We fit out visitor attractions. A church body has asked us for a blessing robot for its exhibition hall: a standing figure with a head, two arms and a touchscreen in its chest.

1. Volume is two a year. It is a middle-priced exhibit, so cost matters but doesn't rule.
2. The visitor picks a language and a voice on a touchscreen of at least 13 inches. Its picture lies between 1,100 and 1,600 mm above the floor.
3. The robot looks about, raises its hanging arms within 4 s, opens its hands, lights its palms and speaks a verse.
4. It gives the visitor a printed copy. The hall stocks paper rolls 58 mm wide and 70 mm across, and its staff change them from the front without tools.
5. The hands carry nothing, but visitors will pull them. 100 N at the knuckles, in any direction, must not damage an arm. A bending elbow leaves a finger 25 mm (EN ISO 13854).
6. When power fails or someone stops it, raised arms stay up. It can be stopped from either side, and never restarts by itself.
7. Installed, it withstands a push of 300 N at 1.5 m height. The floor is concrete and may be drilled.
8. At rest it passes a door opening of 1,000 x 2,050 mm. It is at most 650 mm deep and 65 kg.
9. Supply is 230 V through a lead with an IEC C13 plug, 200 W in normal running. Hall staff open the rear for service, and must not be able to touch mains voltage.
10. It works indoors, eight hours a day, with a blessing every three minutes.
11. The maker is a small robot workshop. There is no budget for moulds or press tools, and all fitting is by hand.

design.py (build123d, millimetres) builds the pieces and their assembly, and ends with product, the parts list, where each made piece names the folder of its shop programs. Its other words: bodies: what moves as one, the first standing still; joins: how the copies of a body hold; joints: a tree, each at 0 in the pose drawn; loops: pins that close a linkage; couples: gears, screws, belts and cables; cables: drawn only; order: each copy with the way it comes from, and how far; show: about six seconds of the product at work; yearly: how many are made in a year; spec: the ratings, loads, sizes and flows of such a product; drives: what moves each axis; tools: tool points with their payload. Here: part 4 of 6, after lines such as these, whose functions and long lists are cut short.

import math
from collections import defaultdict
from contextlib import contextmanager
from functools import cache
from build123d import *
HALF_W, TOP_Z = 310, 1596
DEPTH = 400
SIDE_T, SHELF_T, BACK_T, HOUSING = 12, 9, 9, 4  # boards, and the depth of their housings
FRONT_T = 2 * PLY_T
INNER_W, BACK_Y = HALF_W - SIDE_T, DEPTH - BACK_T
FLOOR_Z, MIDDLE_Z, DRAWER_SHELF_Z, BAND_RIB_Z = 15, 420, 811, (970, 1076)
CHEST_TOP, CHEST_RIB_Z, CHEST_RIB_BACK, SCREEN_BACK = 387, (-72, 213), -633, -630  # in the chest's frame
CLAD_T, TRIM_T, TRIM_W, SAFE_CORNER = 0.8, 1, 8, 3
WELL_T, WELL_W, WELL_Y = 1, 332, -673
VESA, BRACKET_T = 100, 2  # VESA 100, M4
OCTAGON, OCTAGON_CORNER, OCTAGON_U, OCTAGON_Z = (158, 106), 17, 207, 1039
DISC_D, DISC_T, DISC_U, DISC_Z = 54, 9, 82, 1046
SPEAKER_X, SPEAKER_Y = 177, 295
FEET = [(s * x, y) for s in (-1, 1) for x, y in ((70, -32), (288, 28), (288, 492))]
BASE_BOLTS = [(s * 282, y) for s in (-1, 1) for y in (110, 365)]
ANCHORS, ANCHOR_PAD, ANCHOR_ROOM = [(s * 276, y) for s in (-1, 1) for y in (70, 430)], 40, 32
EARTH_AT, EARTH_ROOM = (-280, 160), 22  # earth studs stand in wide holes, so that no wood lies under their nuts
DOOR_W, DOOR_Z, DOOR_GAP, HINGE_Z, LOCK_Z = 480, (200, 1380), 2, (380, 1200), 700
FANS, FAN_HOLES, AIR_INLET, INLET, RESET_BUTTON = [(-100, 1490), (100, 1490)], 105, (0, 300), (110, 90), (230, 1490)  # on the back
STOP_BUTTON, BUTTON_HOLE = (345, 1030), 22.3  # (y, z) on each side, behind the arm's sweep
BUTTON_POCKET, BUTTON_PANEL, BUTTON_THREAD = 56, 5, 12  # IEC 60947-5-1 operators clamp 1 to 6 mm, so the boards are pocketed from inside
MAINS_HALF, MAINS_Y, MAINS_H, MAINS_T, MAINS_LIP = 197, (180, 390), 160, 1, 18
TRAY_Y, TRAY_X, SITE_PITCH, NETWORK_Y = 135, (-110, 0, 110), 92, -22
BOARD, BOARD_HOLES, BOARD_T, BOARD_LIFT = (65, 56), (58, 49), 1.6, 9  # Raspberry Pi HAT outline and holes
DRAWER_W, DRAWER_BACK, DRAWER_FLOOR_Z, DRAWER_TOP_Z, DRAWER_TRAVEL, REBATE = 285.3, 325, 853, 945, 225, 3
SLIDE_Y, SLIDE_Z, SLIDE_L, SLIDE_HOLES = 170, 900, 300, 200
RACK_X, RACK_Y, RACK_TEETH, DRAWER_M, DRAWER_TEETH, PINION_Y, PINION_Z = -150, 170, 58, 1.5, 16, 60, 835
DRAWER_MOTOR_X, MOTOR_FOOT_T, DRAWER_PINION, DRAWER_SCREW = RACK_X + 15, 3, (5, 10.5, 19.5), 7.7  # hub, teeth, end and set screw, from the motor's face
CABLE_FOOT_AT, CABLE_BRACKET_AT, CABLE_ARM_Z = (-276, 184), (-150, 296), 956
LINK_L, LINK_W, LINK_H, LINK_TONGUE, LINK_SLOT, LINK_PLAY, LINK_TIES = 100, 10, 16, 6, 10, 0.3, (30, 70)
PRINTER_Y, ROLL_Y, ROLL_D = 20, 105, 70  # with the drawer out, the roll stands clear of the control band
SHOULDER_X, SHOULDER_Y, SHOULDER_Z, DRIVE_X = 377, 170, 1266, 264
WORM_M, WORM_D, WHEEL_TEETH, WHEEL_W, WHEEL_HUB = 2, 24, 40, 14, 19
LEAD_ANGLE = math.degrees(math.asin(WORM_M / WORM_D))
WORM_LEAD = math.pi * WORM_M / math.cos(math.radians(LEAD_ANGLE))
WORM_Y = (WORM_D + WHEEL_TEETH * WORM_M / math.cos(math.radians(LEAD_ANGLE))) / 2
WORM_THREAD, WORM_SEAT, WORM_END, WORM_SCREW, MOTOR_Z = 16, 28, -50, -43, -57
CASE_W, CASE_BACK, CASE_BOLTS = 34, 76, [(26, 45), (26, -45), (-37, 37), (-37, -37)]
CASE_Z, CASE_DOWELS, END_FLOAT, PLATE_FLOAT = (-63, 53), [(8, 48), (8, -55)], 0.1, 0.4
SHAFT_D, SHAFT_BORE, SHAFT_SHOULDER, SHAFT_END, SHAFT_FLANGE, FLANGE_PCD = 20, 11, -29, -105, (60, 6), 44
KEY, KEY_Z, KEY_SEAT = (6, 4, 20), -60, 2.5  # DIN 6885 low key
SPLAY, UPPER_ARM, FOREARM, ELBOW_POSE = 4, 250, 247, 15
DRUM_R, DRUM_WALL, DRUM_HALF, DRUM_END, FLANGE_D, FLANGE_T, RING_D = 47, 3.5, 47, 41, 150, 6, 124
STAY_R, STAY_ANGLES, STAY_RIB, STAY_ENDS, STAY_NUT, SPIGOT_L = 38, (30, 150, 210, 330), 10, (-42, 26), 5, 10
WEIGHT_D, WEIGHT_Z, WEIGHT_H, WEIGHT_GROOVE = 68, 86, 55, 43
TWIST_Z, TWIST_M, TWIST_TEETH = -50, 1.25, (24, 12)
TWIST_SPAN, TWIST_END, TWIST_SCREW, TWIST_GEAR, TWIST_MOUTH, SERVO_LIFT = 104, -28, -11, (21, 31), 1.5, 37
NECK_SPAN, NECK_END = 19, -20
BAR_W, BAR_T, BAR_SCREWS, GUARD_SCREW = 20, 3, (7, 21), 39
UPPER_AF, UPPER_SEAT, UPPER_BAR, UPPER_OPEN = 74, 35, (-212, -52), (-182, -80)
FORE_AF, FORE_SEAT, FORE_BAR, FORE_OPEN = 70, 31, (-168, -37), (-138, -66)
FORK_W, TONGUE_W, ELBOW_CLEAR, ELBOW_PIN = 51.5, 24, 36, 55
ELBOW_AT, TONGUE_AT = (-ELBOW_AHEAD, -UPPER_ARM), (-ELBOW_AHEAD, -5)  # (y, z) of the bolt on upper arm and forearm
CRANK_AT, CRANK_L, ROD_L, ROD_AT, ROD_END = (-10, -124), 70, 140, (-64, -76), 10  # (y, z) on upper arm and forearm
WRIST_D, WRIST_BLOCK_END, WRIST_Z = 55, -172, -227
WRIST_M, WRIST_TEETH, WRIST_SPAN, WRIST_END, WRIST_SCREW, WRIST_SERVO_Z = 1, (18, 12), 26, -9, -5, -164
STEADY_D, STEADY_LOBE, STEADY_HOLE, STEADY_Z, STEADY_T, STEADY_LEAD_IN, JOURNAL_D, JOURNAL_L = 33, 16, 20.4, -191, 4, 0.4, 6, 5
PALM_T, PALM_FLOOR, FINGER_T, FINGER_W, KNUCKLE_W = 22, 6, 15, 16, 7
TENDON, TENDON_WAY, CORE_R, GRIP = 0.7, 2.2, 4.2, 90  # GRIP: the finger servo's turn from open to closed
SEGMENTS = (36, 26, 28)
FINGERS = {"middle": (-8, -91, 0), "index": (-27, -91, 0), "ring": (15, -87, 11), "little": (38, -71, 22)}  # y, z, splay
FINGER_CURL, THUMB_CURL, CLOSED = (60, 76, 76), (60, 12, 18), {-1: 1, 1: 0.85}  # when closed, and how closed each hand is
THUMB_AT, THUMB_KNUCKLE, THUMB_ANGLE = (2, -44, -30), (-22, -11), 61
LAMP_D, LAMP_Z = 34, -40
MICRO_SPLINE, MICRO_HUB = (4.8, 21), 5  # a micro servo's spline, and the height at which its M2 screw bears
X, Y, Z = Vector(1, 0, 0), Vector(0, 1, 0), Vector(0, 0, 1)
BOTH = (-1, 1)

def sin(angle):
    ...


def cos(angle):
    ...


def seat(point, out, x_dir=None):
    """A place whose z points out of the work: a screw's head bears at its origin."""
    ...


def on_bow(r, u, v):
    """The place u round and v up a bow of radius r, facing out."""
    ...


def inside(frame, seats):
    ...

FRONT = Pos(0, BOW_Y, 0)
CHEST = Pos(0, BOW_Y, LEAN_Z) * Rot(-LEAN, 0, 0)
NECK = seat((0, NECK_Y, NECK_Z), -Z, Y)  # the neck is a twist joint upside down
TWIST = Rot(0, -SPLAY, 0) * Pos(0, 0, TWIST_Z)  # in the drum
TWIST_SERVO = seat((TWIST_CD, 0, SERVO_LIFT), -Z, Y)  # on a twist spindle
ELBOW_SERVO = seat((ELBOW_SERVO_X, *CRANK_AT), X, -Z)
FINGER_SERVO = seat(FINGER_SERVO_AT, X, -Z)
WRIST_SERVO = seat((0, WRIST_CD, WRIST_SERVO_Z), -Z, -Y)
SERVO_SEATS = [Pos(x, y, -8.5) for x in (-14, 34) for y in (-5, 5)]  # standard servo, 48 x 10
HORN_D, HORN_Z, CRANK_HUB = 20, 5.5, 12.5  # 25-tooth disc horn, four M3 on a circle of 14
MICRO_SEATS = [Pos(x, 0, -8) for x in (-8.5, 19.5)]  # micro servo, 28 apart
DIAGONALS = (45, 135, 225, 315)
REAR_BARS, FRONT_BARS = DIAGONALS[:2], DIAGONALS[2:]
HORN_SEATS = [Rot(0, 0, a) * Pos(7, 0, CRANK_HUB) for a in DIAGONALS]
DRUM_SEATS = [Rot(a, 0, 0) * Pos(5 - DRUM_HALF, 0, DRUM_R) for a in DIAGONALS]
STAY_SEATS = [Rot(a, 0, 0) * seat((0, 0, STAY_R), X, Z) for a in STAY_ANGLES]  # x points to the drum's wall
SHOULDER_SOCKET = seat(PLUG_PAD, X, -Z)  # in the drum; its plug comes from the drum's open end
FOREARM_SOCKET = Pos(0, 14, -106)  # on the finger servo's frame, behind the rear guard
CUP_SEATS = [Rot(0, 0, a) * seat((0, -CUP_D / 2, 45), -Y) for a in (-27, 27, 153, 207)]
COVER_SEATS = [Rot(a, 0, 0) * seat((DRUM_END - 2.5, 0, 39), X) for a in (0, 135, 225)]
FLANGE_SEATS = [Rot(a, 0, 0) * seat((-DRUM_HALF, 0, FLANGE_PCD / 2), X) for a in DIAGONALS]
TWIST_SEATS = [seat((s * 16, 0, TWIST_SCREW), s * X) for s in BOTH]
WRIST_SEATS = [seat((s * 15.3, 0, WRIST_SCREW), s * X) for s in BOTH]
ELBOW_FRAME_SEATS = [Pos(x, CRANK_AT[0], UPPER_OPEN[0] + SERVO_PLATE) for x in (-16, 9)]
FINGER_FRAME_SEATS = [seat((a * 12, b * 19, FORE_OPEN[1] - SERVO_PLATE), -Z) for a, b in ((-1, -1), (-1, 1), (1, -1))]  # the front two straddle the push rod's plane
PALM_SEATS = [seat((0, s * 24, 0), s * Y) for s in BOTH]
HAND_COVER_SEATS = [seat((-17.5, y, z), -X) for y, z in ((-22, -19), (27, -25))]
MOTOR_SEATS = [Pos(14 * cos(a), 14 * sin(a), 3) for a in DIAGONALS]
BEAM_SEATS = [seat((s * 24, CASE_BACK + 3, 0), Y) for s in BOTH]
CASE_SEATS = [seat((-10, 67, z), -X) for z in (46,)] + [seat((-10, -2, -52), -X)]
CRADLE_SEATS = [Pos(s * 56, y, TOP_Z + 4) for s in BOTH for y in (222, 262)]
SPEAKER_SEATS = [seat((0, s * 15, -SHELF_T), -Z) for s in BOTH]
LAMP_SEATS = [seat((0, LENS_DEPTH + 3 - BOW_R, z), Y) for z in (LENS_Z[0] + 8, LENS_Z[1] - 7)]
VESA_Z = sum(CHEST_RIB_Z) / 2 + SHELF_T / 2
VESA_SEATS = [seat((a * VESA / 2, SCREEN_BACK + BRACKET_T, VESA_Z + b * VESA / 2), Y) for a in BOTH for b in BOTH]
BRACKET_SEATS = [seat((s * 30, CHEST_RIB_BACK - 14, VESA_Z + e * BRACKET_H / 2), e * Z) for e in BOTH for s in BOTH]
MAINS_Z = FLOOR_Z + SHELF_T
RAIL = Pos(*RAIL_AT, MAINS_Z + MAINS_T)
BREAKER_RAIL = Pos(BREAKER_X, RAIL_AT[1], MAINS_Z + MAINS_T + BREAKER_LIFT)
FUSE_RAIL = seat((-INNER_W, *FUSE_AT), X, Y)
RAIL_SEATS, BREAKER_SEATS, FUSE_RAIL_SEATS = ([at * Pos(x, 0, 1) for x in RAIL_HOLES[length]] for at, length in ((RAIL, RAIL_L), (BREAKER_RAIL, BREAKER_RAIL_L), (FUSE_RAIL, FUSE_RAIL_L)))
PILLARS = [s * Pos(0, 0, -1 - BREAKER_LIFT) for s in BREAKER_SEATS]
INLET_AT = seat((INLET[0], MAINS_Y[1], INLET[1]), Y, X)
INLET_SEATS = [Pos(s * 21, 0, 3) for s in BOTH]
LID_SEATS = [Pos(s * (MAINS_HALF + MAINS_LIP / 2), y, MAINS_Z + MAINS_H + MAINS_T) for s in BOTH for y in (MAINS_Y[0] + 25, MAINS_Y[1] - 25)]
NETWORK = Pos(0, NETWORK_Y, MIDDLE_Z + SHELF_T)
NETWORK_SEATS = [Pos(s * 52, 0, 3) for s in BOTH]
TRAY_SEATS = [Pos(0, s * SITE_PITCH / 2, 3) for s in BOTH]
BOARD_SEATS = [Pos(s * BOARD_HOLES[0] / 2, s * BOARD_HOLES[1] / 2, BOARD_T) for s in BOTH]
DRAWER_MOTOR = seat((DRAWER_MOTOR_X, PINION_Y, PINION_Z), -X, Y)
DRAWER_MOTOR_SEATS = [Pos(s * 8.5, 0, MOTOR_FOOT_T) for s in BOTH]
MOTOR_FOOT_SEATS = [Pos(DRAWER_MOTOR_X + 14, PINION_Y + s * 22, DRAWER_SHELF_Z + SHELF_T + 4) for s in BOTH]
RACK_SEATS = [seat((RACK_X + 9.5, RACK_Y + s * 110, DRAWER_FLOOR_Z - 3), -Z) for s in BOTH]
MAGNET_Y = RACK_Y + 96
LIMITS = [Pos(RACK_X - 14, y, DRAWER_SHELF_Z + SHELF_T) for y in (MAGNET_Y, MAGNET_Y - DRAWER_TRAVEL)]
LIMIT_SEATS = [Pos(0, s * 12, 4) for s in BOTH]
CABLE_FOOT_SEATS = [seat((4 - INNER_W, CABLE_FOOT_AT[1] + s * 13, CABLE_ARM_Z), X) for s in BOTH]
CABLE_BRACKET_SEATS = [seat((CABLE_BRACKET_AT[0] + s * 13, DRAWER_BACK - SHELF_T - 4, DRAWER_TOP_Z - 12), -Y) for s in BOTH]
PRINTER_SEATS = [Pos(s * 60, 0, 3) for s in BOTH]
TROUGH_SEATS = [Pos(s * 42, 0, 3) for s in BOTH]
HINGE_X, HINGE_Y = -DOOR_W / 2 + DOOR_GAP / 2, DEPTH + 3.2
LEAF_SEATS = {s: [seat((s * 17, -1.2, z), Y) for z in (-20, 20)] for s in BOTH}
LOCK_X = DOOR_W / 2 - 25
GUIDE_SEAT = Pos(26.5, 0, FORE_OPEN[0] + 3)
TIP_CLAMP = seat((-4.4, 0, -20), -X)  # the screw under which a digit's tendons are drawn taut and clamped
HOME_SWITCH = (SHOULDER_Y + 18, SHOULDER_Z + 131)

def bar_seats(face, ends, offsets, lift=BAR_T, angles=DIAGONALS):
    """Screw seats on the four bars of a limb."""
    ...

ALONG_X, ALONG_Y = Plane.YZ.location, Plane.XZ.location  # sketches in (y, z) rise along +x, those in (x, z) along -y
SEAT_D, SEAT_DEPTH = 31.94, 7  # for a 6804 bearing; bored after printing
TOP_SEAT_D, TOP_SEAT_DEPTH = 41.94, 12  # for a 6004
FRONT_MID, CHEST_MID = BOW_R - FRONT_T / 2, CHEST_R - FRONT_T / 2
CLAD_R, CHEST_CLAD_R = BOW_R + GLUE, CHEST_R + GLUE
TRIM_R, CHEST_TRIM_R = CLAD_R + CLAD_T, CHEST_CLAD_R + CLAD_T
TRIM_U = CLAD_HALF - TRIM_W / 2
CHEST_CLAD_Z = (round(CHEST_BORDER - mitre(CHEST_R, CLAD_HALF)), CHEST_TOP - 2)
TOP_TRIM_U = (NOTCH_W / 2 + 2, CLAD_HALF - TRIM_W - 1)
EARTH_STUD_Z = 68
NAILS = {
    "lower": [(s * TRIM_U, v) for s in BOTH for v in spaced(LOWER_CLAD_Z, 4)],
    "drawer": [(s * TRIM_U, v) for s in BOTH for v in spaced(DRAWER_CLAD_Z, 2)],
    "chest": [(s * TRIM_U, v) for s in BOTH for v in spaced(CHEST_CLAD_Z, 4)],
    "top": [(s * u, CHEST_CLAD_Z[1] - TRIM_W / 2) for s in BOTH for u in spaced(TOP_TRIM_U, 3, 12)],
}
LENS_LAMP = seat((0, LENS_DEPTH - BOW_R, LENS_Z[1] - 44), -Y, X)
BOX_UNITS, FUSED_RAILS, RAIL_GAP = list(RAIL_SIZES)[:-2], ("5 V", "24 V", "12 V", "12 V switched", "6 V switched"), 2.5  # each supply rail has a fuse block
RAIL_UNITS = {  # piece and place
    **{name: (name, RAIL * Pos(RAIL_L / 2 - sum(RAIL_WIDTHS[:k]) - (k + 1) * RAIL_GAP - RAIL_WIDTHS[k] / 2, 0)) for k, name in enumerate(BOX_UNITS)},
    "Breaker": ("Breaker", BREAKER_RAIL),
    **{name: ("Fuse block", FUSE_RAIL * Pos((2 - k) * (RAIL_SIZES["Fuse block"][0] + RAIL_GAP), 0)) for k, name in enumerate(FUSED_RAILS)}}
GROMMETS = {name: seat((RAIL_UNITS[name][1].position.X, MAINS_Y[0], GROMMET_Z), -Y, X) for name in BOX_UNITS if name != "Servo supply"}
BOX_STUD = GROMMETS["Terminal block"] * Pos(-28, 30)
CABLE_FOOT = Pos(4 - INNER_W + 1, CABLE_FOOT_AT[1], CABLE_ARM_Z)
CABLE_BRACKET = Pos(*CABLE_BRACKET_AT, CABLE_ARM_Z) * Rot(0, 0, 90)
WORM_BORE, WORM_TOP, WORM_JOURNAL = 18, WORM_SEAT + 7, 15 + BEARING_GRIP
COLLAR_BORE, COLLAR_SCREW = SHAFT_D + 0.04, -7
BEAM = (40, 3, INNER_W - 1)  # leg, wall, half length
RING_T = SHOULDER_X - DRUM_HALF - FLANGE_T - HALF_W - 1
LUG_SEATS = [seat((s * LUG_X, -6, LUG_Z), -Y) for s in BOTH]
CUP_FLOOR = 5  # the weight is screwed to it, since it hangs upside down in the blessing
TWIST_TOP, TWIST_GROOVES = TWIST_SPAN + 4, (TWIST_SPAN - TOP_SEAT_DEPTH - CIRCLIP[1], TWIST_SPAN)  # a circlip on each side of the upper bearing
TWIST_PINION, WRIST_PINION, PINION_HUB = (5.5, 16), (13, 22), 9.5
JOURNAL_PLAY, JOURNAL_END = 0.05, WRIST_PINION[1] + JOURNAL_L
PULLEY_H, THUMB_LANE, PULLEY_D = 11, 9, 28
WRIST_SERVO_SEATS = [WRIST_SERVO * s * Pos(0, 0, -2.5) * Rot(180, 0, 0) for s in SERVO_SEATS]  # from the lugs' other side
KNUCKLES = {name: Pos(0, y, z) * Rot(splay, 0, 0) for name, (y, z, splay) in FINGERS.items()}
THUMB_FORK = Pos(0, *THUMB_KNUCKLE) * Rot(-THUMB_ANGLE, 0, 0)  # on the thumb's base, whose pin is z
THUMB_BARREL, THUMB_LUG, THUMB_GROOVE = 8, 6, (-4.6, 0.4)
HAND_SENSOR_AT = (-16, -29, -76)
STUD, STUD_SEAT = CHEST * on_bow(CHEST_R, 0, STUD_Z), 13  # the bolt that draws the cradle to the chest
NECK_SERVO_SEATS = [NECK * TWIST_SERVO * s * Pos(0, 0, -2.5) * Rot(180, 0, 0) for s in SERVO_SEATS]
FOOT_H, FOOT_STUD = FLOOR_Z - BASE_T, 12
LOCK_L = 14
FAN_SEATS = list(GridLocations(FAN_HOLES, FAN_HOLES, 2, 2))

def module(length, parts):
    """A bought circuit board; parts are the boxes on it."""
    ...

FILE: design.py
def make_amplifier():
    return module(65, [((-8, 8), (-8, 8), 7), ((-18, 18), (-27, -19), 10), ((12, 22), (2, 12), 12)])


# ---------------------------------------------------------------- assembly, in its order

# Set screws, the drums' long bolts, and the screws in spindles and horns go in with thread locker; worms and gears are greased.


class Plan:
    """Where each copy goes, on which body, what it is joined to, and at which step."""

    def __init__(self):
        self.places, self.bodies = defaultdict(list), defaultdict(list, cabinet=[])
        self.joins, self.order, self.joints, self.couples, self.loops, self.drives, self.cables = [], [], [], [], [], [], []
        self.steps, self.body = self.order, "cabinet"

    def copy(self, piece, place, body=None):
        self.places[piece].append(place)
        name = f"{piece}-{len(self.places[piece])}"
        self.bodies[body or self.body].append(name)
        return name

    def step(self, names, way=None, travel=60, **how):
        step = {"put": list(names), **how}
        if isinstance(way, list):
            step["path"] = [tuple(move) for move in way]
        elif way is not None:
            step.update({"from": tuple(way), "travel": travel})
        self.steps.append(step)

    def join(self, name, how, *others):
        self.joins += [[name, other, how] for other in others]

    def put(self, piece, place, way=None, travel=60, body=None, **joins):
        name = self.copy(piece, place, body)
        self.step([name], way, travel)
        for how, others in joins.items():
            self.join(name, how, *([others] if isinstance(others, str) else others))
        return name

    def screw(self, piece, seats, travel=25, body=None, via=None):
        """Screws go in along their seats, after a move from outside if they lie deep; those that come the same way make one step."""
        ways = defaultdict(list)
        for place in seats:
            ways[tuple(round(c, 4) for c in up(place))].append(self.copy(piece, place, body))
        for way, names in ways.items():
            self.step(names, way if via is None else [travel * Vector(way), via], travel)
        return [name for names in ways.values() for name in names]

    def unit(self, fixed, moving, place, body, way=None, travel=60, on=None, turn=0):
        """The fixed and the moving part of a bought unit."""
        pair = [self.copy(fixed, place, on), self.copy(moving, place * Rot(0, 0, turn), body)]
        self.step(pair, way, travel)
        return pair

    def bearing(self, size, place, body, way, travel=40, on=None):
        return self.unit(f"Bearing {size} outer ring", f"Bearing {size} inner ring", place, body, way, travel, on)

    def hinge(self, name, on, place, span=None, axis=Z, **more):
        self.joints.append({"name": name, "type": "hinge", "on": on, "moves": name, "at": tuple(place.position), "axis": tuple(up(place, axis)), **({"range": span} if span else {}), **more})

    def drive(self, joint, by, rated, peak, speed):
        self.drives.append({"joint": joint, "by": by, "rated": rated, "peak": peak, "speed": speed})

    def cable(self, d, finish, points):
        """A cable through (body, point) corners, each of them rounded."""
        through, last = [], len(points) - 1
        runs = [q - p for (_, p), (_, q) in zip(points, points[1:])]
        for k, (body, p) in enumerate(points):
            before, after = runs[max(k - 1, 0)], runs[min(k, last - 1)]
            room = min(before.length * (0.9 if k == 1 else 0.48), after.length * (0.9 if k == last - 1 else 0.48))
            reach = min(4 * d * math.tan(math.radians(before.get_angle(after)) / 2), room)
            for way, step in ((before, -reach), (after, reach)) if reach > 0.3 else ((before.normalized() + after.normalized(), 0),):
                through.append([body, [round(c, 2) for c in p + way.normalized() * step], [round(c, 3) for c in way.normalized()]])
        self.cables.append({"d": d, "finish": finish, "through": through})

    @contextmanager
    def group(self, name, body=None):
        """What is built aside, to be put in later."""
        kept = self.steps, self.body
        self.steps, self.body = [], body or self.body
        yield
        steps, (self.steps, self.body) = self.steps, kept
        self.steps.append({"group": name, "steps": steps})


def up(place, way=Z):
    """A direction of a frame, in the product."""
    return spot(place, way) - place.position


def spot(place, point):
    return (place * Pos(point)).position


plan = Plan()
TAP_S, TAP_M, TAP_L, TAP_XS = "Tapping screw 2.9x6.5", "Tapping screw 2.9x9.5", "Tapping screw 2.9x13", "Tapping screw 2.2x6.5"
WOOD_S, WOOD_M, SPINDLE_SCREW = "Wood screw 3x10", "Wood screw 3x12", "Button screw M3x10"
ONE_SPLINE = Rot(0, 0, 360 / 25)  # sets a twist pinion's gap against its spindle's tooth
SIDES = {-1: "left", 1: "right"}
ON_BACK = seat((0, DEPTH, 0), -Y, X)  # for boards drawn in the cabinet's x and z


def earth_tag(place, via=None):
    """On an earth stud the tag lies between two nuts, metal on metal."""
    for piece, lift in (("Nut M4", 0), ("Ring tag", 3.2), ("Lock nut M4", 4)):
        plan.screw(piece, [place * Pos(0, 0, lift)], via=via)


def laminate(backing, face, frame, way):
    """Glues a front's two plies together, on the form."""
    inner = plan.put(backing, frame)
    return inner, plan.put(face, frame, way, 100, glue=inner)


def build_carcass():
    left = plan.put("Left side", Pos(-HALF_W, 0, 0))
    boards = [plan.put(piece, place, X, 30, glue=left) for piece, place in (
        ("Floor", Pos(0, 0, FLOOR_Z)), ("Middle shelf", Pos(0, 0, MIDDLE_Z)), ("Drawer shelf", Pos(0, 0, DRAWER_SHELF_Z)),
        *[("Band rib", Pos(0, 0, z)) for z in BAND_RIB_Z], *[("Chest rib", CHEST * Pos(0, 0, z)) for z in CHEST_RIB_Z], ("Top", Pos(0, 0, TOP_Z - SHELF_T)))]
    plan.put("Right side", Pos(HALF_W, 0, 0), X, 30, glue=boards)
    with plan.group("base"):
        plan.put("Base plate", Pos(0, 0, FOOT_H))
        for x, y in FEET:
            plan.put("Foot", Pos(x, y, 0), -Z, 20)
        plan.screw("Levelling screw", [Pos(x, y, 0) for x, y in ANCHORS if y < DEPTH])
        plan.screw("Button screw M4x20", [seat((*EARTH_AT, FOOT_H), -Z)])  # in a tapped hole, on a patch that is masked from the coat
        earth_tag(Pos(*EARTH_AT, FLOOR_Z))
    plan.step(["@base"], -Z, 30)
    plan.screw("Button screw M6x25", [seat((x, y, FOOT_H), -Z) for x, y in BASE_BOLTS], 40)
    for piece, lift in (("Wide washer M6", 0), ("Lock nut M6", 1.6)):  # wide, since a push on the robot pulls them into the wood
        plan.screw(piece, [Pos(x, y, FLOOR_Z + SHELF_T + lift) for x, y in BASE_BOLTS])


def build_shoulder_drive(s):
    side = SIDES[s]
    arm, worm_body = f"{side} shoulder", f"{side} worm"
    drive = Pos(s * DRIVE_X, SHOULDER_Y, SHOULDER_Z)
    shaft = seat((s * (SHOULDER_X - DRUM_HALF - FLANGE_T), SHOULDER_Y, SHOULDER_Z), s * X, -Z)
    wheel = drive * seat((0, 0, 0), X, -Z)
    worm = drive * Pos(0, WORM_Y, 0) * Rot(0, 0, -90)
    motor = drive * Pos(0, WORM_Y, MOTOR_Z)
    with plan.group(f"{side} worm set"):
        screw = plan.put("Worm", worm, body=worm_body)
        for z, way in ((WORM_SEAT, Z), (-WORM_TOP, -Z)):
            plan.join(plan.bearing("6902", worm * Pos(0, 0, z), worm_body, way)[1], "press", screw)
        with plan.group(f"{side} motor"):
            pair = plan.unit("Shoulder motor", "Shoulder motor shaft", motor, worm_body, turn=-90)
            plan.put("Motor plate", motor, Z, 30)
            plan.screw("Cap screw M3x8", inside(motor, MOTOR_SEATS))
        plan.step([f"@{side} motor"], -Z, 40)
        plan.screw("Set screw M4x4", [worm * seat((7, 0, WORM_SCREW), X)], body=worm_body)
    worm_set = plan.steps.pop()
    with plan.group(f"{side} drive"):
        plan.put(f"Gear case {side}", drive)
        plan.screw("Dowel", [drive * seat((s * 8, y, z), -s * X) for y, z in CASE_DOWELS])
        plan.steps.append(worm_set)
        plan.step([f"@{side} worm set"], -s * X, 70)
        gear = plan.copy("Worm wheel", wheel, arm)
        plan.step([gear], -s * X, 60, lead=WHEEL_TEETH * WORM_LEAD / math.tan(math.radians(LEAD_ANGLE)), at=tuple(drive.position))
        with plan.group(f"{side} shaft", arm):
            spindle_copy = plan.put("Shoulder shaft", shaft)
            plan.join(plan.bearing("6004", shaft * Pos(0, 0, SHAFT_SHOULDER - 12), arm, -s * X, 100, "cabinet")[1], "press", spindle_copy)
            plan.put("Key", shaft * Pos(SHAFT_D / 2 - KEY_SEAT, 0, KEY_Z), -Z, 10)
        plan.step([f"@{side} shaft"], s * X, 110)
        plan.put(f"Gear case {SIDES[-s]}", drive, -s * X, 60)
        plan.screw("Tapping screw 4.2x19", inside(drive, CASE_SEATS), 50)
        collar = shaft * Pos(0, 0, KEY_Z - WHEEL_HUB - 12)
        plan.bearing("6004", collar, arm, -s * X)
        plan.put("Shaft collar", collar, -s * X, 30, arm)
        plan.screw("Set screw M5x6", [collar * seat((16, 0, COLLAR_SCREW), X)], body=arm)
    plan.step([f"@{side} drive"], [-60 * s * X, 320 * Y])
    plan.put("Shoulder ring", seat((s * HALF_W, SHOULDER_Y, SHOULDER_Z), s * X, Y), s * X, 30)
    for piece, lift in (("Washer M5", 0), ("Cap screw M5x100", 1)):
        plan.screw(piece, [seat((s * (HALF_W + RING_T - 7 + lift), SHOULDER_Y + y, SHOULDER_Z + z), s * X) for y, z in CASE_BOLTS], 110)
    for piece, lift in (("Washer M5", 0), ("Lock nut M5", 1)):
        plan.screw(piece, [drive * seat((-s * (CASE_W + lift), y, z), -s * X) for y, z in CASE_BOLTS])
    plan.put("Home switch", seat((s * HALF_W, *HOME_SWITCH), s * X), s * X, 45)
    plan.screw("Switch nut", [seat((s * INNER_W, *HOME_SWITCH), -s * X)], 30)
    plan.hinge(arm, "cabinet", drive, [0, 150], -X)
    plan.hinge(worm_body, "cabinet", worm)
    plan.couples.append({"follows": worm_body, "drive": arm, "ratio": WHEEL_TEETH, "between": [screw, gear]})
    plan.drive(arm, pair, 9, 12, 40)  # 0.6 N m at 3 A and 270 rpm, through 40:1 at 40%; the driver allows 4 A


SITES = [Pos(x, TRAY_Y + k * SITE_PITCH, MIDDLE_Z + SHELF_T + BOARD_LIFT) for x in TRAY_X for k in (-1, 0, 1)]
BOARDS = ["Servo board"] * 3 + ["Motor driver"] * 2 + ["Amplifier"] + ["Computer"] * 3
SCREEN_AT = CHEST * seat((0, SCREEN_BACK, VESA_Z), -Y, X)


def build_electrics():
    with plan.group("mains box"):
        box = plan.put("Mains box", Location())
        for place in LID_SEATS:
            plan.put("Clinch nut", place * seat((0, 0, -2 * MAINS_T), -Z), -Z, 10, press=box)
        for name, place in GROMMETS.items():
            plan.put(f"{name} grommet", place, -Y, 10, snap=box)
        plan.screw("Button screw M4x14", [BOX_STUD])
        earth_tag(BOX_STUD * seat((0, 0, -MAINS_T), -Z))
        plan.put("Mains inlet", INLET_AT, Y, 40)
        plan.screw("Button screw M3x8", inside(INLET_AT, INLET_SEATS))
        plan.screw("Nut M3", [INLET_AT * s * seat((0, 0, -3 - MAINS_T), -Z) for s in INLET_SEATS])
        plan.screw("Pillar", PILLARS, 170)
        plan.screw("Button screw M4x8", [p * seat((0, 0, -MAINS_T), -Z) for p in PILLARS])
        rail = plan.put("Breaker rail", BREAKER_RAIL, Z, 80)
        plan.screw("Button screw M4x8", BREAKER_SEATS, 80)
        plan.put("Breaker", BREAKER_RAIL, Z, 80, snap=rail)
    plan.step(["@mains box"], [20 * Z, 300 * Y])
    rail = plan.put("Mounting rail", RAIL, [200 * Z, 300 * Y])
    plan.screw("Tapping screw 3.5x9.5", RAIL_SEATS, 200, via=300 * Y)
    for name in BOX_UNITS:
        plan.put(*RAIL_UNITS[name], [180 * Z, 300 * Y], snap=rail)
    plan.put("Mains lid", Pos(0, 0, MAINS_Z + MAINS_H), [25 * Z, 300 * Y])
    plan.screw("Button screw M4x8", LID_SEATS)
    rail = plan.put("Fuse rail", FUSE_RAIL, [70 * X, 300 * Y])
    plan.screw("Tapping screw 3.5x9.5", FUSE_RAIL_SEATS, 70, via=300 * Y)
    for name in FUSED_RAILS:
        plan.put(*RAIL_UNITS[name], [70 * X, 300 * Y], snap=rail)
    plan.put("Network switch", NETWORK, [5 * Z, 500 * Y])
    plan.screw(WOOD_M, inside(NETWORK, NETWORK_SEATS), 50, via=500 * Y)
    for s in BOTH:
        button = seat((s * HALF_W, *STOP_BUTTON), s * X)
        plan.put("Stop button", button, s * X, 60)
        plan.put("Stop button nut", button * seat((0, 0, -BUTTON_PANEL), -Z), -s * X, 50)
    for k, x in enumerate(TRAY_X):
        tray = Pos(x, TRAY_Y, MIDDLE_Z + SHELF_T)
        with plan.group(f"tray {k + 1}"):
            plan.put("Board tray", tray)
            for piece, site in list(zip(BOARDS, SITES))[3 * k:3 * k + 3]:
                plan.put(piece, site, Z, 20)
                plan.screw(TAP_XS, inside(site, BOARD_SEATS))
        plan.step([f"@tray {k + 1}"], [5 * Z, 450 * Y])
        plan.screw(WOOD_M, inside(tray, TRAY_SEATS), 50, via=400 * Y)
    forward = up(CHEST, -Y)
    with plan.group("screen"):
        plan.put("Touchscreen", SCREEN_AT)
        plan.put("Screen bracket", SCREEN_AT * Pos(0, 0, -BRACKET_T), -forward, 40)
        plan.screw("Button screw M4x8", inside(CHEST, VESA_SEATS))
    plan.step(["@screen"], [-60 * forward, 400 * Y])
    plan.screw("Tapping screw 3.5x9.5", inside(CHEST, BRACKET_SEATS), via=400 * Y)
    plan.put("Shoulder beam", Pos(0, SHOULDER_Y + CASE_BACK, SHOULDER_Z - BEAM[0] / 2), Y, 200)
    plan.screw("Tapping screw 4.2x19", [Pos(s * DRIVE_X, SHOULDER_Y, SHOULDER_Z) * p for s in BOTH for p in BEAM_SEATS])
    plan.put("Screen well", CHEST * seat((0, WELL_Y, VESA_Z), -Y, X), forward, 80, glue=["Chest rib-1", "Chest rib-2"])
    for s in BOTH:
        at = Pos(s * SPEAKER_X, SPEAKER_Y, TOP_Z)
        plan.put("Loudspeaker", at, Z, 20)
        plan.screw("Cap screw M4x16", inside(at, SPEAKER_SEATS))


def nail_trims(piece, frame, r, nails):
    for s in BOTH:
        at = frame * on_bow(r, s * TRIM_U * r / (r - CLAD_T / 2), 0)
        plan.put(piece, at, up(at), 20)
    plan.screw("Nail", [frame * on_bow(r - CLAD_T / 2, u, v) * Pos(0, 0, CLAD_T / 2 + TRIM_T) for u, v in nails])


EARTH_STUD = FRONT * seat((0, -CLAD_R, EARTH_STUD_Z), Y)


def build_front():
    """Metal goes on the varnished wood with contact adhesive."""
    forward = up(CHEST, -Y)
    with plan.group("lower front"):
        backing, lower = laminate("Lower backing", "Lower front", FRONT, -Y)
        with plan.group("lower cladding"):
            skin = plan.put("Lower cladding", FRONT, glue=lower)
            plan.put("Weld stud", EARTH_STUD, Y, 20, weld=skin)  # by capacitor discharge, which leaves no mark in front
            earth_tag(EARTH_STUD * Pos(0, 0, 0.8))
        plan.step(["@lower cladding"], -Y, 100)
    plan.step(["@lower front"], -Y, 100)
    plan.join(backing, "glue", "Floor-1", "Middle shelf-1", "Drawer shelf-1")
    nail_trims("Lower trim", FRONT, TRIM_R, NAILS["lower"])
    with plan.group("chest front"):
        backing, chest = laminate("Chest backing", "Chest front", CHEST, forward)
    plan.step(["@chest front"], forward, 120)
    plan.join(backing, "glue", "Chest rib-1", "Chest rib-2")
    skin = plan.put("Chest cladding", CHEST, forward, 100, glue=chest)
    plan.put("Bezel", CHEST, forward, 60, glue=skin)
    nail_trims("Chest trim", CHEST, CHEST_TRIM_R, NAILS["chest"])
    for s in BOTH:
        plan.put("Top trim", CHEST * Rot(0, 0, math.degrees(s * sum(TOP_TRIM_U) / 2 / (CHEST_TRIM_R - CLAD_T / 2))) * Pos(0, 0, CHEST_CLAD_Z[1] - TRIM_W / 2), forward, 20)
    plan.screw("Nail", [CHEST * on_bow(CHEST_TRIM_R - CLAD_T / 2, u, v) * Pos(0, 0, CLAD_T / 2 + 0.1 + TRIM_T) for u, v in NAILS["top"]])
    with plan.group("control band"):
        backing, band = laminate("Band backing", "Control band", FRONT, -Y)
        with plan.group("waist lamp"):
            holder = plan.put("Lamp holder", FRONT)
            plan.put("Lamp", FRONT * LENS_LAMP, -Y, 20, glue=holder)
            plan.put("Red lens", FRONT, -Y, 30, glue=band)
            plan.screw(TAP_M, inside(FRONT, LAMP_SEATS))
        plan.step(["@waist lamp"], -Y, 50)
        for s, disc, sensor in ((-1, "Optical disc", "Optical sensor"), (1, "Ranger disc", "Ranger")):
            at = FRONT * on_bow(FRONT_MID, s * DISC_U, DISC_Z) * Pos(0, 0, FRONT_T / 2)
            plug = plan.put(disc, at, up(at), 30, glue=band)
            plan.put(sensor, at * Pos(0, 0, -DISC_T), -up(at), 30, glue=plug)
            plan.put("Octagon plate", FRONT * Rot(0, 0, math.degrees(s * OCTAGON_U / CLAD_R)) * Pos(0, 0, OCTAGON_Z), -Y, 30, glue=band)
    plan.step(["@control band"], -Y, 120)
    plan.join(backing, "glue", "Band rib-1", "Band rib-2")


def build_drawer():
    with plan.group("drawer motor"):
        plan.put("Motor foot", Location())
        pair = plan.unit("Drawer motor", "Drawer motor shaft", DRAWER_MOTOR, "drawer pinion", X, 30)
        plan.screw("Button screw M3x8", inside(DRAWER_MOTOR, DRAWER_MOTOR_SEATS))
        gear = plan.put("Drawer pinion", DRAWER_MOTOR, -X, 30, "drawer pinion")
        plan.screw("Set screw M3x6", [DRAWER_MOTOR * seat((7.5, 0, DRAWER_SCREW), X)], body="drawer pinion")
    plan.step(["@drawer motor"], [10 * Z, -250 * Y])
    plan.screw(WOOD_M, MOTOR_FOOT_SEATS, 50, via=400 * Y)
    for at in LIMITS[::-1]:
        plan.put("Limit switch", at, [10 * Z, 400 * Y])
        plan.screw(WOOD_M, inside(at, LIMIT_SEATS), 50, via=400 * Y)
    with plan.group("drawer", "drawer"):
        floor = plan.put("Drawer floor", Pos(0, 0, DRAWER_FLOOR_Z))
        rack = plan.put("Drawer rack", Pos(RACK_X, PINION_Y, PINION_Z + DRAWER_M * DRAWER_TEETH / 2), -Z, 20)
        plan.screw(WOOD_S, RACK_SEATS)
        plan.put("Magnet", seat((RACK_X - 5.5, MAGNET_Y, DRAWER_FLOOR_Z - 5), -X), -X, 10, glue=rack)
        walls = [plan.put("Drawer side", Pos(x, 0, 0) * ALONG_X, Z, 30, glue=floor) for x in (-DRAWER_W, DRAWER_W - SHELF_T)]
        plan.put("Drawer back", seat((0, DRAWER_BACK, 0), -Y, X), Z, 100, glue=[floor, *walls])
        plan.put("Cable arm bracket", CABLE_BRACKET, -Y, 30)
        plan.screw(WOOD_M, CABLE_BRACKET_SEATS)
        top = DRAWER_FLOOR_Z + SHELF_T
        plan.put("Printer", Pos(0, PRINTER_Y, top), Z, 100)
        plan.screw(WOOD_M, inside(Pos(0, PRINTER_Y, top), PRINTER_SEATS))
        trough = plan.put("Roll trough", Pos(0, ROLL_Y, top), Z, 100)
        plan.screw(WOOD_M, inside(Pos(0, ROLL_Y, top), TROUGH_SEATS))
        plan.put("Paper roll", seat((-29, ROLL_Y, top + 3 + ROLL_D / 2), X), Z, 100, rests=trough)
        rail = plan.put("Drawer rail", Pos(0, 0, DRAWER_TOP_Z + SHELF_T - REBATE) * Rot(0, 180, 0), Z, 30, glue=walls)
        with plan.group("drawer front"):
            backing, front = laminate("Drawer backing", "Drawer front", FRONT, -Y)
        plan.step(["@drawer front"], -Y, 100)
        plan.join(backing, "glue", floor, rail)
        plan.put("Drawer cladding", FRONT, -Y, 100, glue=front)
        nail_trims("Drawer trim", FRONT, TRIM_R, NAILS["drawer"])
        for s in BOTH:
            plan.unit("Slide channel", "Slide runner", seat((s * INNER_W, SLIDE_Y, SLIDE_Z), -s * X, Y), "drawer", s * X, 30, "cabinet")
            plan.screw("Button screw M4x14", [seat((s * (DRAWER_W - SHELF_T), SLIDE_Y + e * SLIDE_HOLES / 2 - 20, SLIDE_Z), -s * X) for e in BOTH])
    plan.step(["@drawer"], [3.6 * Z, -420 * Y])
    plan.screw("Button screw M4x16", [seat((s * HALF_W, SLIDE_Y + e * SLIDE_HOLES / 2, SLIDE_Z), s * X) for s in BOTH for e in BOTH])
    plan.joints.append({"name": "drawer", "type": "slide", "on": "cabinet", "moves": "drawer", "at": (0, SLIDE_Y, SLIDE_Z), "axis": (0, -1, 0), "range": [0, DRAWER_TRAVEL]})
    plan.hinge("drawer pinion", "cabinet", DRAWER_MOTOR, axis=-Z)
    plan.couples.append({"follows": "drawer pinion", "drive": "drawer", "ratio": 360 / (math.pi * DRAWER_M * DRAWER_TEETH), "between": [gear, rack]})
    plan.drive("drawer", pair, 30, 40, 50)  # 0.4 N m at 40 rpm on a pitch radius of 12; the driver allows 0.6 A, which spares fingers


def cable_links():
    """The places of the cable arm's two links with the drawer shut; its knee points forward."""
    foot, chord = Vector(*CABLE_FOOT_AT, CABLE_ARM_Z), Vector(CABLE_BRACKET_AT) - Vector(CABLE_FOOT_AT)
    heading, fold = math.degrees(math.atan2(chord.Y, chord.X)), math.degrees(math.acos(chord.length / (2 * LINK_L)))
    inner = Pos(foot) * Rot(0, 0, heading - fold)
    return inner, inner * Pos(LINK_L, 0) * Rot(0, 0, 2 * fold)


def build_cable_arm():
    inner, outer = cable_links()
    foot = plan.put("Cable arm foot", CABLE_FOOT, [10 * X, 30 * Z, 300 * Y])
    plan.screw(WOOD_M, CABLE_FOOT_SEATS, 70, via=300 * Y)
    first = plan.put("Cable link", inner, [20 * X, 30 * Z, 300 * Y], body="cable arm")
    second = plan.put("Cable link", outer, [up(outer, -Y) * 25, 30 * Z, 300 * Y], body="cable forearm")
    for at, body, fork in ((inner, "cabinet", foot), (outer, "cable arm", first), (outer * Pos(LINK_L, 0), "cable forearm", second)):
        plan.put("Pin 3x16", at * Pos(0, 0, -LINK_H / 2), [30 * Z, 300 * Y], body=body, press=fork)
    plan.hinge("cable arm", "cabinet", inner)
    plan.hinge("cable forearm", "cable arm", outer)
    plan.loops.append({"between": ["cable forearm", "drawer"], "at": tuple(CABLE_BRACKET.position), "axis": tuple(Z)})


def build_back():
    def on_back(x, z, y=DEPTH):
        return seat((x, y, z), Y, X)

    with plan.group("back"):
        back = plan.put("Back", ON_BACK)
        for x, z in FANS:
            plan.put("Fan", seat((x, BACK_Y, z), -Y, X), -Y, 30)
            plan.screw("Button screw M4x40", inside(on_back(x, z), FAN_SEATS), 50)
            plan.screw("Lock nut M4", inside(seat((x, BACK_Y - 25, z), -Y, X), FAN_SEATS))
        plan.put("Reset button", on_back(*RESET_BUTTON), Y, 60)
        plan.put("Stop button nut", seat((RESET_BUTTON[0], DEPTH - BUTTON_PANEL, RESET_BUTTON[1]), -Y), -Y, 50)
        with plan.group("door", "door"):
            plan.put("Door", ON_BACK)
            for z in HINGE_Z:
                plan.unit("Hinge leaf", "Hinge door leaf", Pos(HINGE_X, HINGE_Y, z), "door", Y, 20, "cabinet")
                plan.screw(WOOD_S, inside(Pos(HINGE_X, HINGE_Y, z), LEAF_SEATS[1]))
            lock = on_back(LOCK_X, LOCK_Z)
            plan.unit("Lock", "Lock plug", lock, "lock", Y, 30)
            plan.put("Lock nut M19", lock * Pos(0, 0, -BACK_T - 3), -Y, 20)
        plan.step(["@door"], Y, 60)
        plan.put("Lock cam", lock * Pos(0, 0, -LOCK_L - 2), -Y, 60, "lock")
        plan.screw(WOOD_S, [Pos(HINGE_X, HINGE_Y, z) * p for z in HINGE_Z for p in LEAF_SEATS[-1]])
    plan.step(["@back"], Y, 60)
    plan.join(back, "glue", "Left side-1", "Right side-1")
    plan.screw("Levelling screw", [Pos(x, y, 0) for x, y in ANCHORS if y > DEPTH])
    plan.hinge("door", "cabinet", Pos(HINGE_X, HINGE_Y, LOCK_Z), [0, 180], after={"lock": 90})
    plan.hinge("lock", "door", lock, [0, 90])


def servo(place, body, way, travel=50, seats=None, kind="Servo", turn=0):
    pair = plan.unit(kind, f"{kind} output", place, body, way, travel, turn=turn)
    micro = kind == "Micro servo"
    plan.screw(TAP_XS if micro else TAP_M, seats or inside(place, MICRO_SEATS if micro else SERVO_SEATS))
    return pair


def horn(piece, place, body, screw="Cap screw M2x6", length=MICRO_HUB, travel=15):
    """A piece on a servo's spline, held by the servo's centre screw."""
    name = plan.put(piece, place, up(place), travel, body)
    plan.screw(screw, [place * Pos(0, 0, length)], travel + 10, body)
    return name


def spindle_in_bearings(piece, at, span, body, housing):
    for z, way, travel in ((0, -1, 20), (span - SEAT_DEPTH, 1, 100)):
        plan.join(plan.bearing("6804", at * Pos(0, 0, z), body, way * up(at), travel)[0], "press", housing)
    return plan.put(piece, at, up(at), 130, body)


BENT = Pos(0, *ELBOW_AT) * Rot(-ELBOW_POSE, 0, 0) * Pos(0, *TONGUE_AT).inverse()  # the forearm on the upper arm


def crank_pose():
    """The crank's turn, and the two ends of the push rod in (y, z) of the upper arm."""
    eye = tuple(spot(BENT, (0, *ROD_AT)))[1:]
    span = math.dist(eye, CRANK_AT)
    turn = math.degrees(math.atan2(CRANK_AT[0] - eye[0], CRANK_AT[1] - eye[1]) + math.acos((span**2 + CRANK_L**2 - ROD_L**2) / (2 * span * CRANK_L)))
    return turn, (CRANK_AT[0] - CRANK_L * sin(turn), CRANK_AT[1] - CRANK_L * cos(turn)), eye


def arm_frames(s):
    drum = Pos(s * SHOULDER_X, SHOULDER_Y, SHOULDER_Z) * Rot(0, 0, 90 - 90 * s)
    upper = Pos(s * SHOULDER_X, SHOULDER_Y, SHOULDER_Z) * Rot(0, -s * SPLAY, 0)
    fore = upper * BENT
    return drum, upper, fore, fore * Pos(0, 0, -FOREARM)


def handed(s, place):
    """A place on the left hand, or its mirrored twin on the right; the fingers are the same on both."""
    plane = Plane(place)

    def image(v):
        return Vector(-v.X, v.Y, v.Z)

    return place if s < 0 else seat(image(plane.origin), image(plane.z_dir), image(plane.x_dir))


def finger_chain(s, finger):
    """(body, piece, place in the left hand, curl when closed) for each segment."""
    if finger == "thumb":
        base = Pos(*THUMB_AT) * Rot(0, 0, THUMB_CURL[0] * CLOSED[s])
        chain, place = [(f"{SIDES[s]} thumb base", "Thumb base", base, THUMB_CURL[0])], base * THUMB_FORK
        parts = zip(("root", "tip"), SEGMENTS[::2], THUMB_CURL[1:])
    else:
        chain, place, parts = [], KNUCKLES[finger], zip(("root", "middle", "tip"), SEGMENTS, FINGER_CURL)
    for part, length, curl in parts:
        place = place * Rot(0, -curl * CLOSED[s], 0)
        chain.append((f"{SIDES[s]} {finger} {part}", f"Finger {part}", place, curl))
        place = place * Pos(0, 0, -length)
    return chain

def build_hand(s):
    side, hand = SIDES[s], arm_frames(s)[3]
    links = []
    with plan.group(f"{side} hand", f"{side} wrist"):
        palm = plan.put(f"{side.title()} palm", hand)
        for finger in (*FINGERS, "thumb"):
            chain = finger_chain(s, finger)
            side_in = -Y if finger in ("index", "middle") else Y
            names = []

            def pin(k):
                local, base = chain[k][2], chain[k][1] == "Thumb base"
                at = hand * handed(s, local * (Pos(0, 0, -THUMB_BARREL - THUMB_LUG) if base else seat(-side_in * FINGER_W / 2, side_in)))
                plan.put("Pin 3x28" if base else "Pin 3x16", at, up(at), 17 if k else 38, chain[k - 1][0] if k else None, press=names[k - 1] if k else palm)

            with plan.group(f"{side} {finger}"):
                for k, (body, piece, local, curl) in enumerate(chain):
                    place, base = hand * handed(s, local), piece == "Thumb base"
                    names.append(plan.put(piece, place * Rot(0, 0, 180 * (base and s > 0)), up(place, -Z), 22, body))
                    plan.hinge(body, chain[k - 1][0] if k else f"{side} wrist", place, [-curl * CLOSED[s], curl * (1 - CLOSED[s])], -s * Z if base else -Y)
                    links.append((body, curl))
                    if k:
                        pin(k)
                plan.screw(TAP_XS, [place * TIP_CLAMP], 10, body)
            plan.step([f"@{side} {finger}"], up(hand, -Y) if finger == "thumb" else up(hand * handed(s, chain[0][2]), -Z), 30)
            pin(0)
        plan.put("Lamp", hand * seat((-s * (PALM_T / 2 - 2.5), 0, LAMP_Z), -s * X), up(hand, -s * X), 8, glue=palm)
        cover = plan.put(f"{side.title()} hand cover", hand, up(hand, s * X), 20)
        plan.screw(TAP_L, [hand * handed(s, p) for p in HAND_COVER_SEATS])
        plan.put("Hand sensor", hand * Pos(-s * HAND_SENSOR_AT[0], *HAND_SENSOR_AT[1:]), up(hand, -Y), 20, glue=cover)
    return links


def build_forearm(s):
    side, fore, hand = SIDES[s], *arm_frames(s)[2:]
    body, wrist, axis = f"{side} elbow", f"{side} wrist", up(fore)
    with plan.group(f"{side} forearm", body):
        top = plan.put("Forearm block", fore)
        for e in BOTH:
            plan.put("Elbow bush", fore * seat((e * (TONGUE_W / 2 + 1), *TONGUE_AT), -e * X), up(fore, e * X), 15, press=top)
        with plan.group(f"{side} finger drive"):
            frame = plan.put("Finger servo frame", fore)
            fingers = servo(fore * FINGER_SERVO, f"{side} fingers", up(fore, X), turn=GRIP * (CLOSED[s] - 1))
            horn("Tendon pulley", fore * FINGER_SERVO * Rot(0, 0, GRIP * (CLOSED[s] - 1)), f"{side} fingers", "Cap screw M3x12", PULLEY_H)
        plan.step([f"@{side} finger drive"], -axis, 30)
        plan.screw("Tapping screw 3.5x19", inside(fore, FINGER_FRAME_SEATS))
        socket = plan.put("Forearm socket", fore * FOREARM_SOCKET, up(fore, Y), 30, glue=frame)
        build_bars("Forearm bar", fore, FORE_SEAT, FORE_BAR, FRONT_BARS)
        plan.put("Forearm guard", fore * Rot(0, 0, 180), -axis, 120)
        plan.screw(TAP_S, inside(fore, bar_seats(FORE_SEAT, FORE_BAR, [GUARD_SCREW], BAR_T + CLAD_T, FRONT_BARS)))
        with plan.group(f"{side} wrist drive"):
            tube = plan.put("Wrist tube", fore)
            at = fore * Pos(0, 0, WRIST_Z)
            gear = spindle_in_bearings("Wrist spindle", at, WRIST_SPAN, wrist, tube)
            plan.put("Steady plate", fore * Pos(0, 0, STEADY_Z), axis, 70, glue=tube)
            plan.put("Tendon guide", fore, axis, 60)
            plan.screw(TAP_M, [fore * GUIDE_SEAT])
            with plan.group(f"{side} wrist servo"):
                pair = plan.unit("Wrist servo", "Wrist servo output", fore * WRIST_SERVO, f"{side} wrist pinion")
                small = horn("Wrist pinion", fore * WRIST_SERVO, f"{side} wrist pinion", "Cap screw M3x30", JOURNAL_END)
            plan.step([f"@{side} wrist servo"], axis, 70)
            plan.screw(TAP_M, inside(fore, WRIST_SERVO_SEATS), 40)
            plan.put("Wrist hub", at * Rot(0, 0, 180 * (s > 0)), -axis, 20, wrist)
            plan.screw(SPINDLE_SCREW, inside(at, WRIST_SEATS), body=wrist)
        plan.step([f"@{side} wrist drive"], -axis, 60)
        plan.screw(TAP_M, inside(fore, bar_seats(FORE_SEAT, FORE_BAR, BAR_SCREWS, angles=FRONT_BARS)[::2]))
        plan.hinge(wrist, body, at, [-90, 90], -s * Z)
        plan.hinge(f"{side} wrist pinion", body, fore * WRIST_SERVO, axis=s * Z)
        plan.couples.append({"follows": f"{side} wrist pinion", "drive": wrist, "ratio": -WRIST_TEETH[0] / WRIST_TEETH[1], "between": [small, gear]})
        plan.drive(wrist, pair, 1, 2.4, 90)
        plan.hinge(f"{side} fingers", body, fore * FINGER_SERVO, [-GRIP * CLOSED[s], GRIP * (1 - CLOSED[s])])
        plan.drive(f"{side} fingers", fingers, 1, 1.9, 90)
        # The tendons set the sum of a digit's three bends, and friction shares it out; here each has a fixed share
        for joint, curl in build_hand(s):
            plan.couples.append({"follows": joint, "drive": f"{side} fingers", "ratio": curl / GRIP, "cable": True})
        plan.step([f"@{side} hand"], -axis, 30)
        plan.screw("Tapping screw 4.2x16", inside(hand, PALM_SEATS), body=wrist)
    return frame, socket


def shut_forearm(s, socket):
    """The cable from the upper arm goes down through the forearm's block with its plug on, and is plugged in from behind."""
    fore = arm_frames(s)[2]
    kept, plan.body = plan.body, f"{SIDES[s]} elbow"
    plan.put("Forearm plug", fore * FOREARM_SOCKET, [8 * up(fore), 40 * up(fore, Y)], snap=socket)
    plan.put("Forearm rear guard", fore, up(fore, Y), 40)
    build_bars("Forearm bar", fore, FORE_SEAT, FORE_BAR, REAR_BARS)
    plan.screw(TAP_M, inside(fore, bar_seats(FORE_SEAT, FORE_BAR, BAR_SCREWS, angles=REAR_BARS)[::2]))
    plan.screw(TAP_S, inside(fore, bar_seats(FORE_SEAT, FORE_BAR, [GUARD_SCREW], angles=REAR_BARS)))
    plan.body = kept


def build_bars(piece, frame, face, ends, angles=DIAGONALS):
    for a in angles:
        at = frame * Rot(0, 0, a) * Pos(face + BAR_T / 2, 0, sum(ends) / 2)
        plan.put(piece, at, up(at, X), 20)
    plan.screw(TAP_M, inside(frame, bar_seats(face, ends, BAR_SCREWS, angles=angles)[1::2]))


def build_arm(s):
    side = SIDES[s]
    drum, upper, fore, hand = arm_frames(s)
    shoulder, twist, crank, rod, axis = f"{side} shoulder", f"{side} twist", f"{side} crank", f"{side} push rod", up(upper)
    turn, tip, eye = crank_pose()
    with plan.group(f"{side} flange", shoulder):
        flange = plan.put("Shoulder flange", drum)
        for place in FLANGE_SEATS:
            plan.put("Sleeve", drum * place * Pos(0, 0, -FLANGE_T), s * X, 20, press=flange)
        plan.screw("Nut M5", [drum * p * seat((0, 0, STAY_NUT - DRUM_HALF - FLANGE_T), -Z, X) for p in STAY_SEATS])
    plan.step([f"@{side} flange"], s * X, 20)
    for piece, lift in (("Washer M5", 0), ("Cap screw M5x12", 1)):
        plan.screw(piece, [drum * p * Pos(0, 0, lift) for p in FLANGE_SEATS], body=shoulder)
    with plan.group(f"{side} arm", twist):
        with plan.group(f"{side} drum", shoulder):
            housing = plan.put("Shoulder drum", drum)
            foot = drum * TWIST
            plan.join(plan.bearing("6804", foot, twist, -axis, 20)[0], "press", housing)
            gear = plan.put("Twist spindle", foot, axis, 150, twist)
            plan.put("Circlip", foot * Pos(0, 0, TWIST_GROOVES[0] + 0.1), axis, 30, twist, snap=gear)
            plan.join(plan.bearing("6004", foot * Pos(0, 0, TWIST_SPAN - TOP_SEAT_DEPTH), twist, axis, 30)[0], "press", housing)
            plan.put("Circlip", foot * Pos(0, 0, TWIST_GROOVES[1]), axis, 10, twist, snap=gear)
            socket = plan.put("Loom socket", drum * SHOULDER_SOCKET, [2 * up(drum, Y), 70 * s * X], glue=housing)
        plan.step([f"@{side} drum"])
        plan.put("Shoulder block", upper, -axis, 30)
        plan.screw(SPINDLE_SCREW, inside(upper * Pos(0, 0, TWIST_Z), TWIST_SEATS), 45)
        build_bars("Upper bar", upper, UPPER_SEAT, UPPER_BAR)
        plan.put("Upper guard", upper, -axis, 150)
        plan.screw(TAP_S, inside(upper, bar_seats(UPPER_SEAT, UPPER_BAR, [GUARD_SCREW], BAR_T + CLAD_T, REAR_BARS)))
        with plan.group(f"{side} elbow drive"):
            plan.put("Elbow block", upper)
            plan.put("Elbow servo frame", upper, axis, 20)
            plan.screw("Tapping screw 3.5x19", inside(upper, ELBOW_FRAME_SEATS))
            elbow = servo(upper * ELBOW_SERVO, crank, up(upper, X), kind="Elbow servo", turn=-turn)
            output = upper * ELBOW_SERVO * Rot(0, 0, -turn)
            horn("Servo horn", output, crank, "Button screw M3x6", HORN_Z)
            lever = plan.put("Elbow crank", output, up(output), 15, crank)
            plan.screw(SPINDLE_SCREW, inside(output, HORN_SEATS), body=crank)
        plan.step([f"@{side} elbow drive"], -axis, 130)
        plan.screw(TAP_M, inside(upper, bar_seats(UPPER_SEAT, UPPER_BAR, BAR_SCREWS)[::2]))
        plan.screw(TAP_S, inside(upper, bar_seats(UPPER_SEAT, UPPER_BAR, [GUARD_SCREW], angles=FRONT_BARS)))
        anchor, forearm_socket = build_forearm(s)
        plan.step([f"@{side} forearm"], -up(fore), 50)
        pivot = upper * Pos(0, *ELBOW_AT)
        plan.screw("Washer M6", [pivot * seat((s * FORK_W / 2, 0, 0), s * X)])
        bolt = pivot * seat((s * (FORK_W / 2 + 1.6), 0, 0), s * X)
        plan.screw("Shoulder screw", [bolt], 70)
        plan.screw("Washer M6", [pivot * seat((-s * FORK_W / 2, 0, 0), -s * X)])
        plan.screw("Lock nut M5", [bolt * seat((0, 0, -ELBOW_PIN), -Z)])
        shut_forearm(s, forearm_socket)
        line = Vector(0, eye[0] - tip[0], eye[1] - tip[1]).normalized()
        ends = [upper * seat((0, *p), way * line, X.cross(line)) for p, way in ((tip, 1), (eye, -1))]
        with plan.group(f"{side} rod", rod):
            plan.put("Push rod", ends[0])
            for end in ends:
                plan.put("Nut M3", end * Pos(0, 0, ROD_END + 5), -up(end), 15)
                plan.put("Rod end", end, -up(end), 15)
        plan.step([f"@{side} rod"], up(upper, -Y), 50)
        for p, body, fork in ((tip, crank, lever), (eye, f"{side} elbow", anchor)):
            plan.put("Pin 3x16", upper * seat((-8, *p), X), up(upper, -X), 20, body, press=fork)
    plan.step([f"@{side} arm"], s * X, 60)
    for piece, lift, travel in (("Washer M5", 0, 25), ("Cap screw M5x80", 1, 100)):
        plan.screw(piece, [drum * p * Pos(0, 0, STAY_ENDS[1] + lift) for p in STAY_SEATS], travel, shoulder)
    plan.screw("Tapping screw 4.2x13", inside(drum, DRUM_SEATS), body=shoulder)
    plan.put("Loom plug", drum * SHOULDER_SOCKET, s * X, 60, shoulder, snap=socket)  # its tail from the shaft has come through the drum, beside the spindle
    with plan.group(f"{side} twist drive", shoulder):
        plan.put("Drum cover", drum)
        at = drum * TWIST * TWIST_SERVO
        pair = servo(at, f"{side} twist pinion", up(at))
        small = horn("Twist pinion", at * ONE_SPLINE, f"{side} twist pinion", "Button screw M3x16", TWIST_PINION[1])
    plan.step([f"@{side} twist drive"], s * X, 60)
    plan.screw(TAP_M, inside(drum, COVER_SEATS), body=shoulder)
    with plan.group(f"{side} weight", shoulder):
        cup = plan.put("Weight cup", drum)
        plan.put("Counterweight", drum * Pos(0, 0, WEIGHT_Z), Z, 50, clamp=cup)
        plan.put("Bumper ring", drum * Pos(0, 0, WEIGHT_Z + WEIGHT_GROOVE), Z, 20)
        for piece, lift in (("Washer M6", 0), ("Cap screw M6x16", 1.6)):
            plan.screw(piece, [drum * seat((0, 0, WEIGHT_Z - CUP_FLOOR - lift), -Z)], 80)
    plan.step([f"@{side} weight"], [21 * Z, 120 * s * X])
    plan.screw(TAP_M, inside(drum, CUP_SEATS), body=shoulder)
    lugs = inside(Pos(s * SHOULDER_X, SHOULDER_Y, SHOULDER_Z), LUG_SEATS)
    plan.screw("Button screw M4x20", lugs, body=shoulder)
    plan.screw("Lock nut M4", [p * Pos(0, 0, -12) * Rot(180, 0, 0) for p in lugs], body=shoulder)
    plan.hinge(twist, shoulder, upper, [-45, 45], s * Z)  # while the arm hangs, the controller keeps twist and wrist from turning the fingers into the cabinet
    plan.hinge(f"{side} twist pinion", shoulder, at, axis=-s * Z)
    plan.couples.append({"follows": f"{side} twist pinion", "drive": twist, "ratio": -TWIST_TEETH[0] / TWIST_TEETH[1], "between": [small, gear]})
    plan.drive(twist, pair, 2, 3.4, 45)
    plan.hinge(f"{side} elbow", twist, pivot, [-ELBOW_POSE, 90 - ELBOW_POSE], -X)
    plan.hinge(crank, twist, upper * ELBOW_SERVO, axis=-Z)
    plan.hinge(rod, crank, upper * Pos(0, *tip), axis=X)
    plan.loops.append({"between": [rod, f"{side} elbow"], "at": tuple(spot(upper, (0, *eye))), "axis": tuple(up(upper, X))})
    plan.drive(f"{side} elbow", elbow, 3.9, 5.9, 45)  # the linkage gains 1.06 with the arm straight, and 1.37 fully bent


def build_neck():
    with plan.group("neck"):
        cradle = plan.put("Neck cradle", Location())
        plan.screw("Bolt M8x25", [STUD * Pos(0, 0, -STUD_SEAT) * Rot(180, 0, 0)], 36, via=-80 * Z)
        gear = spindle_in_bearings("Neck spindle", NECK, NECK_SPAN, "neck", cradle)
        at = NECK * TWIST_SERVO
        with plan.group("neck servo"):
            pair = plan.unit("Servo", "Servo output", at, "neck pinion")
            small = horn("Twist pinion", at * ONE_SPLINE, "neck pinion", "Button screw M3x16", TWIST_PINION[1])
        plan.step(["@neck servo"], -Z, 60)
        plan.screw(TAP_M, NECK_SERVO_SEATS, 40)
    plan.step(["@neck"], Z, 100)
    plan.screw(WOOD_M, CRADLE_SEATS)
    plan.hinge("neck", "cabinet", NECK, [-45, 45], -Z)
    plan.hinge("neck pinion", "cabinet", at)
    plan.couples.append({"follows": "neck pinion", "drive": "neck", "ratio": -TWIST_TEETH[0] / TWIST_TEETH[1], "between": [small, gear]})
    plan.drive("neck", pair, 1.5, 3.4, 60)
